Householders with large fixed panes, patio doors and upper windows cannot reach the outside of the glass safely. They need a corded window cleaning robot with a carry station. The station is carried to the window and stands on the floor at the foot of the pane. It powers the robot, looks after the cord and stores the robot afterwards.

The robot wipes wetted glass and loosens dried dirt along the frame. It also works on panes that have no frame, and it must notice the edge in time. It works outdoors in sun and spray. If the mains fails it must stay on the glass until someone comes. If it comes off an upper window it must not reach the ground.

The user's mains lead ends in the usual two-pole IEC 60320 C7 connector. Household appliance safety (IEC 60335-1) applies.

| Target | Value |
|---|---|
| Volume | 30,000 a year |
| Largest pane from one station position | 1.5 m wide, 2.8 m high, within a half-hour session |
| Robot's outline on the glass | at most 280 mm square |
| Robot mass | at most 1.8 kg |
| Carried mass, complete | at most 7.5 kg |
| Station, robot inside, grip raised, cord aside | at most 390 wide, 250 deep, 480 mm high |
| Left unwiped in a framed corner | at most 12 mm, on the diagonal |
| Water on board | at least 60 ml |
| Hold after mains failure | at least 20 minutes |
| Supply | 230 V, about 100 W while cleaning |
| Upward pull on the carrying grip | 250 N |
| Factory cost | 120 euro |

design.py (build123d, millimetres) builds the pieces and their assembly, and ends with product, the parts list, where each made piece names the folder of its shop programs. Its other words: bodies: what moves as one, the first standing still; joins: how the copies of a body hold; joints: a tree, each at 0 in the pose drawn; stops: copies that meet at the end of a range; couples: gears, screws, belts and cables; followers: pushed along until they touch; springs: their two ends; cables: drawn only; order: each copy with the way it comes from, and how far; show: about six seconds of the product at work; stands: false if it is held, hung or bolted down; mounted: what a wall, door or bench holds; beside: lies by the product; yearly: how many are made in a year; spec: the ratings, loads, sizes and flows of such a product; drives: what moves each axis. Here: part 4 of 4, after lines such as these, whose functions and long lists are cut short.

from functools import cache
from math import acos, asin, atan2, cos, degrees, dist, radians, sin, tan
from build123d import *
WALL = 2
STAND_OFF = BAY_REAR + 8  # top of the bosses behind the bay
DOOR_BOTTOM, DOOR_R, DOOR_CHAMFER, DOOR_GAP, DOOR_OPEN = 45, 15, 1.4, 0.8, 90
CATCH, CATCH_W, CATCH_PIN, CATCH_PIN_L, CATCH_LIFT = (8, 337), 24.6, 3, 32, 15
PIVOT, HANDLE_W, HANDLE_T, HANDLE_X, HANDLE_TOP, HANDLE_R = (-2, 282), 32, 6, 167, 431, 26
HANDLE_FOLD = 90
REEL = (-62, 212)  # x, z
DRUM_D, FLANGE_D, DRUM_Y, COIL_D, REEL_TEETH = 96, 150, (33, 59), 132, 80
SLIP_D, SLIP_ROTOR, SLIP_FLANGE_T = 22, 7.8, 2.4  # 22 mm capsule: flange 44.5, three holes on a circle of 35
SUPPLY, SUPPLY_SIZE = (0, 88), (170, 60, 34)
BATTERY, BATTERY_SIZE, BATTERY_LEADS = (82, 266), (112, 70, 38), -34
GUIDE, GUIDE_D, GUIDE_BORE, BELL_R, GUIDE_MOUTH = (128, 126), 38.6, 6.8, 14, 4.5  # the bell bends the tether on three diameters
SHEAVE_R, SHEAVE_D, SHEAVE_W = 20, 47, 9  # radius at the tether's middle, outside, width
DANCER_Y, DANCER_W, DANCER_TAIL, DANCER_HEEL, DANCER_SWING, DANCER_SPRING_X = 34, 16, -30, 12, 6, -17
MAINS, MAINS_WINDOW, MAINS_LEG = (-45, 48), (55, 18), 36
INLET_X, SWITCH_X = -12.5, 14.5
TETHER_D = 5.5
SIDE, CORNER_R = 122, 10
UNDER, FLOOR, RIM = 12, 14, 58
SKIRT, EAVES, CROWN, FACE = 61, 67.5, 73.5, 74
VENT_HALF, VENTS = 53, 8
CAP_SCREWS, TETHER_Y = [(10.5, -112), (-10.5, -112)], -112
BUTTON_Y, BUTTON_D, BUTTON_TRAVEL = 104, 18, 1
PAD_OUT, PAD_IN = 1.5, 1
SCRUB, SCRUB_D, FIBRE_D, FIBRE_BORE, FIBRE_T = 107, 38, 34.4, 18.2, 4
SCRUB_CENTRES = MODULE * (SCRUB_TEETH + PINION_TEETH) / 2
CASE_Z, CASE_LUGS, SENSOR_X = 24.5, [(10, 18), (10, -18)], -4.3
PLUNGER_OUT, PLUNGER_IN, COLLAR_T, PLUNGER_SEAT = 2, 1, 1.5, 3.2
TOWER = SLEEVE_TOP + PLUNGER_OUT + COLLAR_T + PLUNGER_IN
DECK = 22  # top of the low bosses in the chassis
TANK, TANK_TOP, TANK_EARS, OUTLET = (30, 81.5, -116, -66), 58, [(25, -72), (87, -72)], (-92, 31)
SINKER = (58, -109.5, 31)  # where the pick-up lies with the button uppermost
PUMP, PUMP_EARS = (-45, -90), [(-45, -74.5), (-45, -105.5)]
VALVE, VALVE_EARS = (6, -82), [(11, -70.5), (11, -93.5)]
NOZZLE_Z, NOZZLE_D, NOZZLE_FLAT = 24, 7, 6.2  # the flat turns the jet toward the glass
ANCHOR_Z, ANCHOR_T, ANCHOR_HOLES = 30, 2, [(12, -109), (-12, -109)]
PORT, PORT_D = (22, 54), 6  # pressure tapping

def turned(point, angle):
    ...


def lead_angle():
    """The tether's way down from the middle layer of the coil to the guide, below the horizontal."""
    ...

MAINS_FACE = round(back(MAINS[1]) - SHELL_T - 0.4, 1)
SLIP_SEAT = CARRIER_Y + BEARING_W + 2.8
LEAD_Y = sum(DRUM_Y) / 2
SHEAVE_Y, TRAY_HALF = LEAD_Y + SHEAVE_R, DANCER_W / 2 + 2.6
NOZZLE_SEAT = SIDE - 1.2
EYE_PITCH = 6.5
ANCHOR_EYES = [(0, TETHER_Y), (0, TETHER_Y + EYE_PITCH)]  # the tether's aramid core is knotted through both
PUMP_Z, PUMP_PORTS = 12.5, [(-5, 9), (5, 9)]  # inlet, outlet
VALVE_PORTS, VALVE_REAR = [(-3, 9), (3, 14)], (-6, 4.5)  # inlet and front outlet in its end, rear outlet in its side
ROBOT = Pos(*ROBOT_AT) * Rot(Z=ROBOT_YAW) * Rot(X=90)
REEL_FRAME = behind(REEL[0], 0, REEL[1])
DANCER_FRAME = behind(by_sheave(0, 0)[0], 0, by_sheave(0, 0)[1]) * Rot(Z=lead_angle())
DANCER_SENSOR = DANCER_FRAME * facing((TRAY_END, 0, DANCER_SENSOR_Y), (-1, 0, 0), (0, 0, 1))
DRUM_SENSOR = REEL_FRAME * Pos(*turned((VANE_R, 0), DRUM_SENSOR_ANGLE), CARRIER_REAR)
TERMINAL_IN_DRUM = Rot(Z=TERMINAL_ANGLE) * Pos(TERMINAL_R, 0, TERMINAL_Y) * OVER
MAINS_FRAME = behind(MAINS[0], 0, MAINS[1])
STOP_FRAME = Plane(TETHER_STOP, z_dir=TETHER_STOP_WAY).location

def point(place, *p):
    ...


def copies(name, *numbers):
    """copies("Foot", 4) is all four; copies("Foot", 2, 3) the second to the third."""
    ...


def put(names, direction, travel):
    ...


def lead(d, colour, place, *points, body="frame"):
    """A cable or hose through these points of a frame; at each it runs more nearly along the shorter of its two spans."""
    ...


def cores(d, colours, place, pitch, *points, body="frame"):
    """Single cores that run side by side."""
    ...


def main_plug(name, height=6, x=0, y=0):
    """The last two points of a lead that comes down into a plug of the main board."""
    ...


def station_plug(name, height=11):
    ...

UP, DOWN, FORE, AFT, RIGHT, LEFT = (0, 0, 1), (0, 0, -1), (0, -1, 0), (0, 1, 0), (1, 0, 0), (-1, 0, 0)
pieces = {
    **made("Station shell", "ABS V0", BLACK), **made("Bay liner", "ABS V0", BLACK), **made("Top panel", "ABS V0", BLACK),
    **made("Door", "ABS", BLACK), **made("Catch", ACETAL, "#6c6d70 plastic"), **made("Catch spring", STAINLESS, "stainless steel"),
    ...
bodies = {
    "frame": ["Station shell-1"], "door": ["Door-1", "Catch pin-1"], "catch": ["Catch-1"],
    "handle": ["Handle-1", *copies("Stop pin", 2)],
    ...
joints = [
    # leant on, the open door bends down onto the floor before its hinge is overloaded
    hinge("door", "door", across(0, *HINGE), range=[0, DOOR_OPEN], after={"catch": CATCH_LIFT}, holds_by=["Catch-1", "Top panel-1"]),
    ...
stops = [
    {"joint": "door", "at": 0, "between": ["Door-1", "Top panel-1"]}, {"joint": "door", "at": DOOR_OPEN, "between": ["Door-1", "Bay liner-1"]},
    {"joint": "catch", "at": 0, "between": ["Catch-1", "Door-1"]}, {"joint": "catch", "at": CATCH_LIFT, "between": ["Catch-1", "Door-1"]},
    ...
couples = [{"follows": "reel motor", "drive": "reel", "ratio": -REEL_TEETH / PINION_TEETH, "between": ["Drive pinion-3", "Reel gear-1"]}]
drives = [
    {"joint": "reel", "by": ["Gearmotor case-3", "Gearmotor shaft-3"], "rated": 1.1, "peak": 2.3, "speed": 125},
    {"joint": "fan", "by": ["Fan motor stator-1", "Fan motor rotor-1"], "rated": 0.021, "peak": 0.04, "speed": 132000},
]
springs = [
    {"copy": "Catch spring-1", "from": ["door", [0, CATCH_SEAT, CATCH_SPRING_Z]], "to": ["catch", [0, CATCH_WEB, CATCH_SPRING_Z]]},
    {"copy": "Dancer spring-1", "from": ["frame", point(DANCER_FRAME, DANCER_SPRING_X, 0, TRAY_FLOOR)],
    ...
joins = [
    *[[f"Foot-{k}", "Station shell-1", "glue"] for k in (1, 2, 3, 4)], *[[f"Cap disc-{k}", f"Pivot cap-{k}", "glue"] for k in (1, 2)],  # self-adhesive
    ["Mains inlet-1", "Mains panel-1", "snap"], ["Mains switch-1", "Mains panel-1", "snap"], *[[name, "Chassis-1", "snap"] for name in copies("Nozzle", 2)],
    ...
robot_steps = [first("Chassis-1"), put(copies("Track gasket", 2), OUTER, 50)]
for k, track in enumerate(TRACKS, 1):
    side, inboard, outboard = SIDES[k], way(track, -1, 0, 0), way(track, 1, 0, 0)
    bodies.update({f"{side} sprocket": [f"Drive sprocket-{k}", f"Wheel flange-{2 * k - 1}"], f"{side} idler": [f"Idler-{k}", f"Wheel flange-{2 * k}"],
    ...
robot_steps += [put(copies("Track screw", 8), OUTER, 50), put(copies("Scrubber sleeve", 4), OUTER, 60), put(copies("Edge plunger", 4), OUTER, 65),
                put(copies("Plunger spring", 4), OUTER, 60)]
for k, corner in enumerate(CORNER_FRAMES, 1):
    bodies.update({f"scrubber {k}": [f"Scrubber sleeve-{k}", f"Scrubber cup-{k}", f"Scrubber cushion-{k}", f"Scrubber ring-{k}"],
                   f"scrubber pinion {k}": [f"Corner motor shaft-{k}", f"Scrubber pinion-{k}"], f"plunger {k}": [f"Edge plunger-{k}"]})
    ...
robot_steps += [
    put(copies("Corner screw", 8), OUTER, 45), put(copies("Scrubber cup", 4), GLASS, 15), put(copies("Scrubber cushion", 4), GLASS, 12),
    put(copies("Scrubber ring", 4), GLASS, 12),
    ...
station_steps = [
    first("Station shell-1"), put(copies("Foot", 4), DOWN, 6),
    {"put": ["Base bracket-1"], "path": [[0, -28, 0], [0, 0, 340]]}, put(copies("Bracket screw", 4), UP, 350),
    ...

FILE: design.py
#
# Mains, 100-240 V: inlet -> rocker switch in the live core -> fused class II supply, 24 V 6.5 A -> station board J1, 8 A fuse.
#   The mains cores are double-insulated and their terminals sleeved; the sleeves and the loose mains cord are left out
# Battery, 18 V 4.5 Ah with thermistor -> station board J2, 10 A fuse. A buck charger fills it at 1.6 A to 21.0 V in 3.3 h while the robot rests.
#   A step-up converter holds the rail at 22.5 V when the mains fails (6.8 A from an empty pack, 8.7 A at peak), so the robot never gets under 21 V.
#   The start key switches the pack on, and the controller switches it off when the robot is off the glass.
# Station board: 3.3 V for controller, keys, encoder and sensors; DRV8870 (1.1 A) -> J4 -> reel motor; J5 dancer sensor; J6 drum sensor;
#   8 A fuse -> J3 -> slip ring (10 A) -> terminal block in the drum -> tether (1 mm2: 24 V and ground; data as a LIN bus, which bears 2.5 V of ground shift).
#   The reel pays out only while the dancer is pulled, and leaves two turns on the drum. It winds in on its key until the dancer is pulled;
#   with the tether's stop at the guide that is its home, from which the drum sensor counts.
# Robot: 4.0 A at rated load (4.2 A on the battery), 5.3 A (5.5 A) with both tracks at their limit; with the reel at its limit too, 6.4 A from the supply.
# Main board: tether -> J1. A 5 A fuse feeds J2, the fan (2.8 A at most, own driver, PWM and speed pulse), and 3.3 V for controller, gyro, encoders and sensors.
#   A 3.15 A fuse feeds all else, so that no fault there stops the fan: J3 pump (MOSFET, 0.1 A); J11 valve (MOSFET, 0.06 A), which picks the leading nozzle;
#   J5, J6 track motors with encoders (DRV8870, 1.1 A each); J7 to J10 corner motors (one MOSFET, 0.2 A) and edge sensors; J4 pressure sensor.
#   Shunts give the controller the current of each track and of the scrubbers: a rise is a window frame, where it stops both and turns.
#   The button stops tracks, scrubbers and pump; the fan runs on until it is held for 2 s.
STATION, POWER, PAIR = Pos(), ("red", "black", "white"), ("red", "black")
SUPPLY_REAR, SLIP_TOP = STAND_OFF - 4 + SUPPLY_SIZE[2], REEL[1] + SLIP_D / 2
CORNER_MOTOR, MOTOR_TOP = SCRUB - SCRUB_CENTRES * cos(radians(45)), CASE_Z + WALL + 24
SENSOR, SENSOR_TOP = SCRUB - SENSOR_X * cos(radians(45)), TOWER + 10.5
PORT_X = PUMP[0] + 13
OFF_COIL = turned((COIL_D / 2 - TETHER_D / 2, 0), 88 - lead_angle())
tether_way = [
    (REEL[0] + OFF_COIL[0], LEAD_Y, REEL[1] + OFF_COIL[1]), point(DANCER_FRAME, -35, -1, LEAD_Y),
    *[point(DANCER_FRAME, SHEAVE_R * sin(radians(a)), 0, SHEAVE_Y - SHEAVE_R * cos(radians(a))) for a in range(0, 91, 15)],
    *[(GUIDE[0], y, GUIDE[1]) for y in (76, 90, 98)], (131, 115, 125), *[point(STOP_FRAME, 0, 0, z) for z in (-7, -5, 5, 7)],
    (170, 164, 100), (192, 177, 97), (209, 181, 111), (223, 174, 142), (236, 156, 206), (256, 117, 312),
    *[point(ROBOT, 0, TETHER_Y - down, z) for down, z in ((50, 78), (19, 90), (5, 86), (0, FACE + 1), (0, FACE - 1), (0, RIM - 2))]]
core_way = [*tether_way,
            *[point(ROBOT, *p) for p in ((1, -106, 48), (14, -75, 48), (25, -20, 50), (24, 25, 51), (16, 55, 54), (5, 68, 52), *main_plug("tether", 11))]]
cables = [
    lead(TETHER_D, "black rubber", STATION, *tether_way),  # the jacket; its three cores and the aramid cord run on inside the robot
    *[lead(1.8, f"{colour} plastic", Rot(Y=120 * k) * Pos(1.25, 0, 0) * Rot(Y=-120 * k), *core_way) for k, colour in enumerate(POWER)],
    lead(1.5, "#cbbf9f fabric", ROBOT, (0, TETHER_Y, RIM - 2), (*ANCHOR_EYES[0], ANCHOR_Z + 3), (*ANCHOR_EYES[0], ANCHOR_Z), (0, TETHER_Y + EYE_PITCH / 2, ANCHOR_Z - 2.5),
         (*ANCHOR_EYES[1], ANCHOR_Z), (*ANCHOR_EYES[1], ANCHOR_Z + 3), (0, TETHER_Y + 1.6, ANCHOR_Z + 11)),  # down one eye, up the other, and hitched to itself
    # station
    lead(2.6, "brown plastic", MAINS_FRAME, (INLET_X + 4.3, 0, MAINS_FACE - 18), (-6, 0, 72), (1, 0, 68), (8, 0, 72), (SWITCH_X - 4, 0, MAINS_FACE - 17)),
    *[lead(2.6, f"{colour} plastic", MAINS_FRAME, (x, 0, MAINS_FACE - depth), (x, 1, 60), (x, -2, 48), (x, MAINS[1] - SUPPLY[1] + SUPPLY_SIZE[1] / 2, 44))
      for colour, x, depth in (("brown", SWITCH_X + 4, 17), ("blue", INLET_X - 4.3, 18))],
    *cores(2, PAIR[::-1], STATION, (3.96, 0, 0), (60, SUPPLY_REAR, 106), (60, 76, 122), (56, 84, 200), *station_plug("supply")),
    *cores(2, POWER[::-1], STATION, (3.96, 0, 0), *[(BATTERY[0] + BATTERY_LEADS, y, BATTERY[1] + BATTERY_SIZE[1] / 2 + up) for y, up in ((35, 0), (36, 4), (44, 9))],
           *station_plug("battery")),
    lead(3, "grey plastic", STATION, (-110.5, 85.6, 147), (-124, 86, 160), (-125, 86, 227), (-108, 82, 285), (-66, 58, 305), *station_plug("reel", 6)),
    lead(1.8, "grey plastic", STATION, *[point(DANCER_SENSOR, 0, 0, z) for z in (5, 10)], (62, 34, 168), (50, 52, 166), (42, 72, 186), (36, 74, 285), (34, 60, 311),
         *station_plug("dancer", 6)),

    lead(1.8, "grey plastic", STATION, point(DRUM_SENSOR, 0, 0, 5), (-31, 85, 273), (-31, 80, 295), (-32, 58, 309), *station_plug("drum", 6)),
    *cores(1.8, POWER, STATION, (3.96, 0, 0), (REEL[0], 91, SLIP_TOP - 1), (REEL[0], 91, 235), (-56, 89, 290), *station_plug("tether")),
    *cores(1.8, POWER, REEL_FRAME, (1.9, 0, 0), (0, 0, SLIP_SEAT - 9), (0, 0, 56), (0, -3, 44), (1, -14, 38.5), (5, -27, 39), (14, -29, 43), point(TERMINAL_IN_DRUM, 0, 10, 7), body="reel"),
    *cores(1.8, POWER, REEL_FRAME, (1.2, -1.5, 0), point(TERMINAL_IN_DRUM, 0, -10, 7), (34, 0, 41), (42, 1, 38), (DRUM_D / 2 + 1, 0, 37.5), body="reel"),
    # the aramid cord's other end is hitched round the whole barrel, under the first layer
    lead(1.5, "#cbbf9f fabric", REEL_FRAME, *[(*turned((DRUM_D / 2 + 0.8, 0), a), DRUM_Y[0] + 0.9) for a in range(0, 361, 20)], body="reel"),
    # robot
    lead(4, "grey plastic", ROBOT, (-10, 15, 48), (-15, 35, 53), (-17, 59, 55), *main_plug("fan", 11)),
    lead(2, "grey plastic", ROBOT, (*PORT, FLOOR + 12), (22, 54.5, 40), (20, 61, 48), (17, 68.5, 46), *main_plug("pressure")),
    lead(3, "grey plastic", ROBOT, (98.6, 46, 35), (96, 58, 39), (84, 68, 48), (65, 70, 51), *main_plug("right track")),
    lead(3, "grey plastic", ROBOT, (-98.6, -43, 42), (-96, -33, 53), (-84, 0, 53), (-70, 42, 54), (-56, 62, 51), *main_plug("left track")),
    *cores(1.2, PAIR, ROBOT, (2, 0, 0), (-72, PUMP[1], DECK + PUMP_Z + 10), (-67, -81, 53), (-47, -40, 53), (-40, 40, 53), (-35, 64, 49), *main_plug("pump")),
    *cores(1.2, PAIR, ROBOT, (0, 1.3, 1.3), (VALVE[0] + 10, VALVE[1], 36), (22, -78, 39), (25, -60, 50), (34, -20, 52), (33, 45, 52), (29, 64, 49), *main_plug("valve")),
]
for s, near, far in ((1, "corner 1", "corner 4"), (-1, "corner 2", "corner 3")):
    cables += [
        *cores(1, PAIR, ROBOT, (0, 2, 0), (s * CORNER_MOTOR, CORNER_MOTOR, MOTOR_TOP), (s * 91, 96, 58), (s * 78, 96, 53), *main_plug(near, y=-3)),
        lead(1.8, "grey plastic", ROBOT, (s * SENSOR, SENSOR, SENSOR_TOP), (s * 105, 110, 51), (s * 88, 108, 53), (s * 76, 102, 48), *main_plug(near, y=2)),
        *cores(1, PAIR, ROBOT, (s * 1.4, 2, 0), (s * CORNER_MOTOR, -CORNER_MOTOR, MOTOR_TOP), (s * 96, -89, 58), (s * 95, -55, 58), (s * 91, 0, 58), (s * 86, 58, 58),
               (s * 76, 78, 51), *main_plug(far, y=-3)),
        lead(1.8, "grey plastic", ROBOT, (s * SENSOR, -SENSOR, SENSOR_TOP), (s * 109, -105, 53), (s * 103, -85, 58), (s * 100, -55, 58), (s * 96, 0, 58), (s * 90, 62, 58),
             (s * 77, 84, 51), *main_plug(far, y=2))]
# silicone hoses 2 x 4: from the weight, which falls to the low side of the tank, to the pump, on to the valve, and to the rear and the front nozzle
pump_ports = [(PORT_X, PUMP[1] + y, DECK + z) for y, z in PUMP_PORTS]
valve_ports = [(VALVE[0] - 13, VALVE[1] + y, DECK + z) for y, z in VALVE_PORTS] + [(VALVE[0] + VALVE_REAR[0], VALVE[1] - 9.5, DECK + VALVE_REAR[1])]
cables += [
    lead(4, "white rubber", ROBOT, (SINKER[0] + 2, *SINKER[1:]), (SINKER[0] - 6, SINKER[1] + 2, SINKER[2]), (TANK[0] + 14, OUTLET[0] - 5, OUTLET[1]), (TANK[0] + 4, *OUTLET),
         (TANK[0] - 4, *OUTLET), (TANK[0] - 14, *OUTLET), (0, -94, 32), (-18, *pump_ports[0][1:]), pump_ports[0]),
    lead(4, "white rubber", ROBOT, pump_ports[1], valve_ports[0]),
    lead(4, "white rubber", ROBOT, valve_ports[2], (0, -96, valve_ports[2][2]), (0, -107, NOZZLE_Z), (0, 8 - NOZZLE_SEAT, NOZZLE_Z)),
    lead(4, "white rubber", ROBOT, valve_ports[1], (-11, *valve_ports[1][1:]), (-22, -72, 39), (-26, -45, 41), (-30, 0, 40), (-28, 32, 39), (-20, 57, 26), (-16.5, 68, 24), (-8, 87, 23),
         (0, 104, NOZZLE_Z), (0, NOZZLE_SEAT - 8, NOZZLE_Z)),
]

product = {
    "name": "Window cleaning robot with carry station",
    "yearly": 30000,
    "pieces": pieces, "bodies": bodies, "joins": joins, "joints": joints, "stops": stops, "couples": couples, "drives": drives,
    "followers": [{"joint": "start switch", "between": ["Start switch stem-1", "Button-1"], "toward": 1}],
    "springs": springs, "cables": cables,
    "order": [*station_steps, {"group": "robot", "steps": robot_steps}, put("@robot", FORE, 20), put(["Remote-1", "Spare pad-1", "Safety rope-1", "Robot rope-1"], UP, 30)],
    "show": [
        {"move": {"catch": CATCH_LIFT}, "seconds": 0.3},
        {"move": {"door": DOOR_OPEN, "handle": HANDLE_FOLD}, "seconds": 1.2},
        {"move": {"catch": 0, "button": -BUTTON_TRAVEL}, "seconds": 0.3},
        {"move": {"button": 0, "fan": 1800, "pad": PAD_IN / 2, "dancer": DANCER_SWING}, "seconds": 0.5},
        {"move": {"fan": 9000, "right track": 600, "left track": 600, "reel": 200, "sheave": 600, **{f"scrubber {k}": 2400 for k in (1, 2, 3, 4)}}, "seconds": 2, "steady": True},
        {"move": {"fan": 10000, "dancer": 0, "plunger 1": -PLUNGER_OUT, "plunger 2": -PLUNGER_OUT}, "seconds": 0.3},
        {"move": {"fan": 15000, "right track": 240, "left track": 960, "plunger 1": 0, "plunger 2": 0, **{f"scrubber {k}": 3900 for k in (1, 2, 3, 4)}},
         "seconds": 1.4, "steady": True},
    ],
    "stands": False, "mounted": [*copies("Floor cup", 2), "Chassis-1"],
    "beside": ["Remote-1", "Spare pad-1", "Safety rope-1", "Robot rope-1"],
    "spec": {"grams": 6900,
             "volts": 230, "watts": 100, "run_hours": 0.5,
             "flows": [{"of": "air", "in": point(ROBOT, 0, 0, FLOOR - 2), "out": point(ROBOT, SIDE - 4, VENT_HALF / VENTS, RIM)}],
             "loads": [{"on": "Handle-1", "newtons": 250, "way": list(UP), "at": [0, PIVOT[0], HANDLE_TOP - HANDLE_T]}]},
}
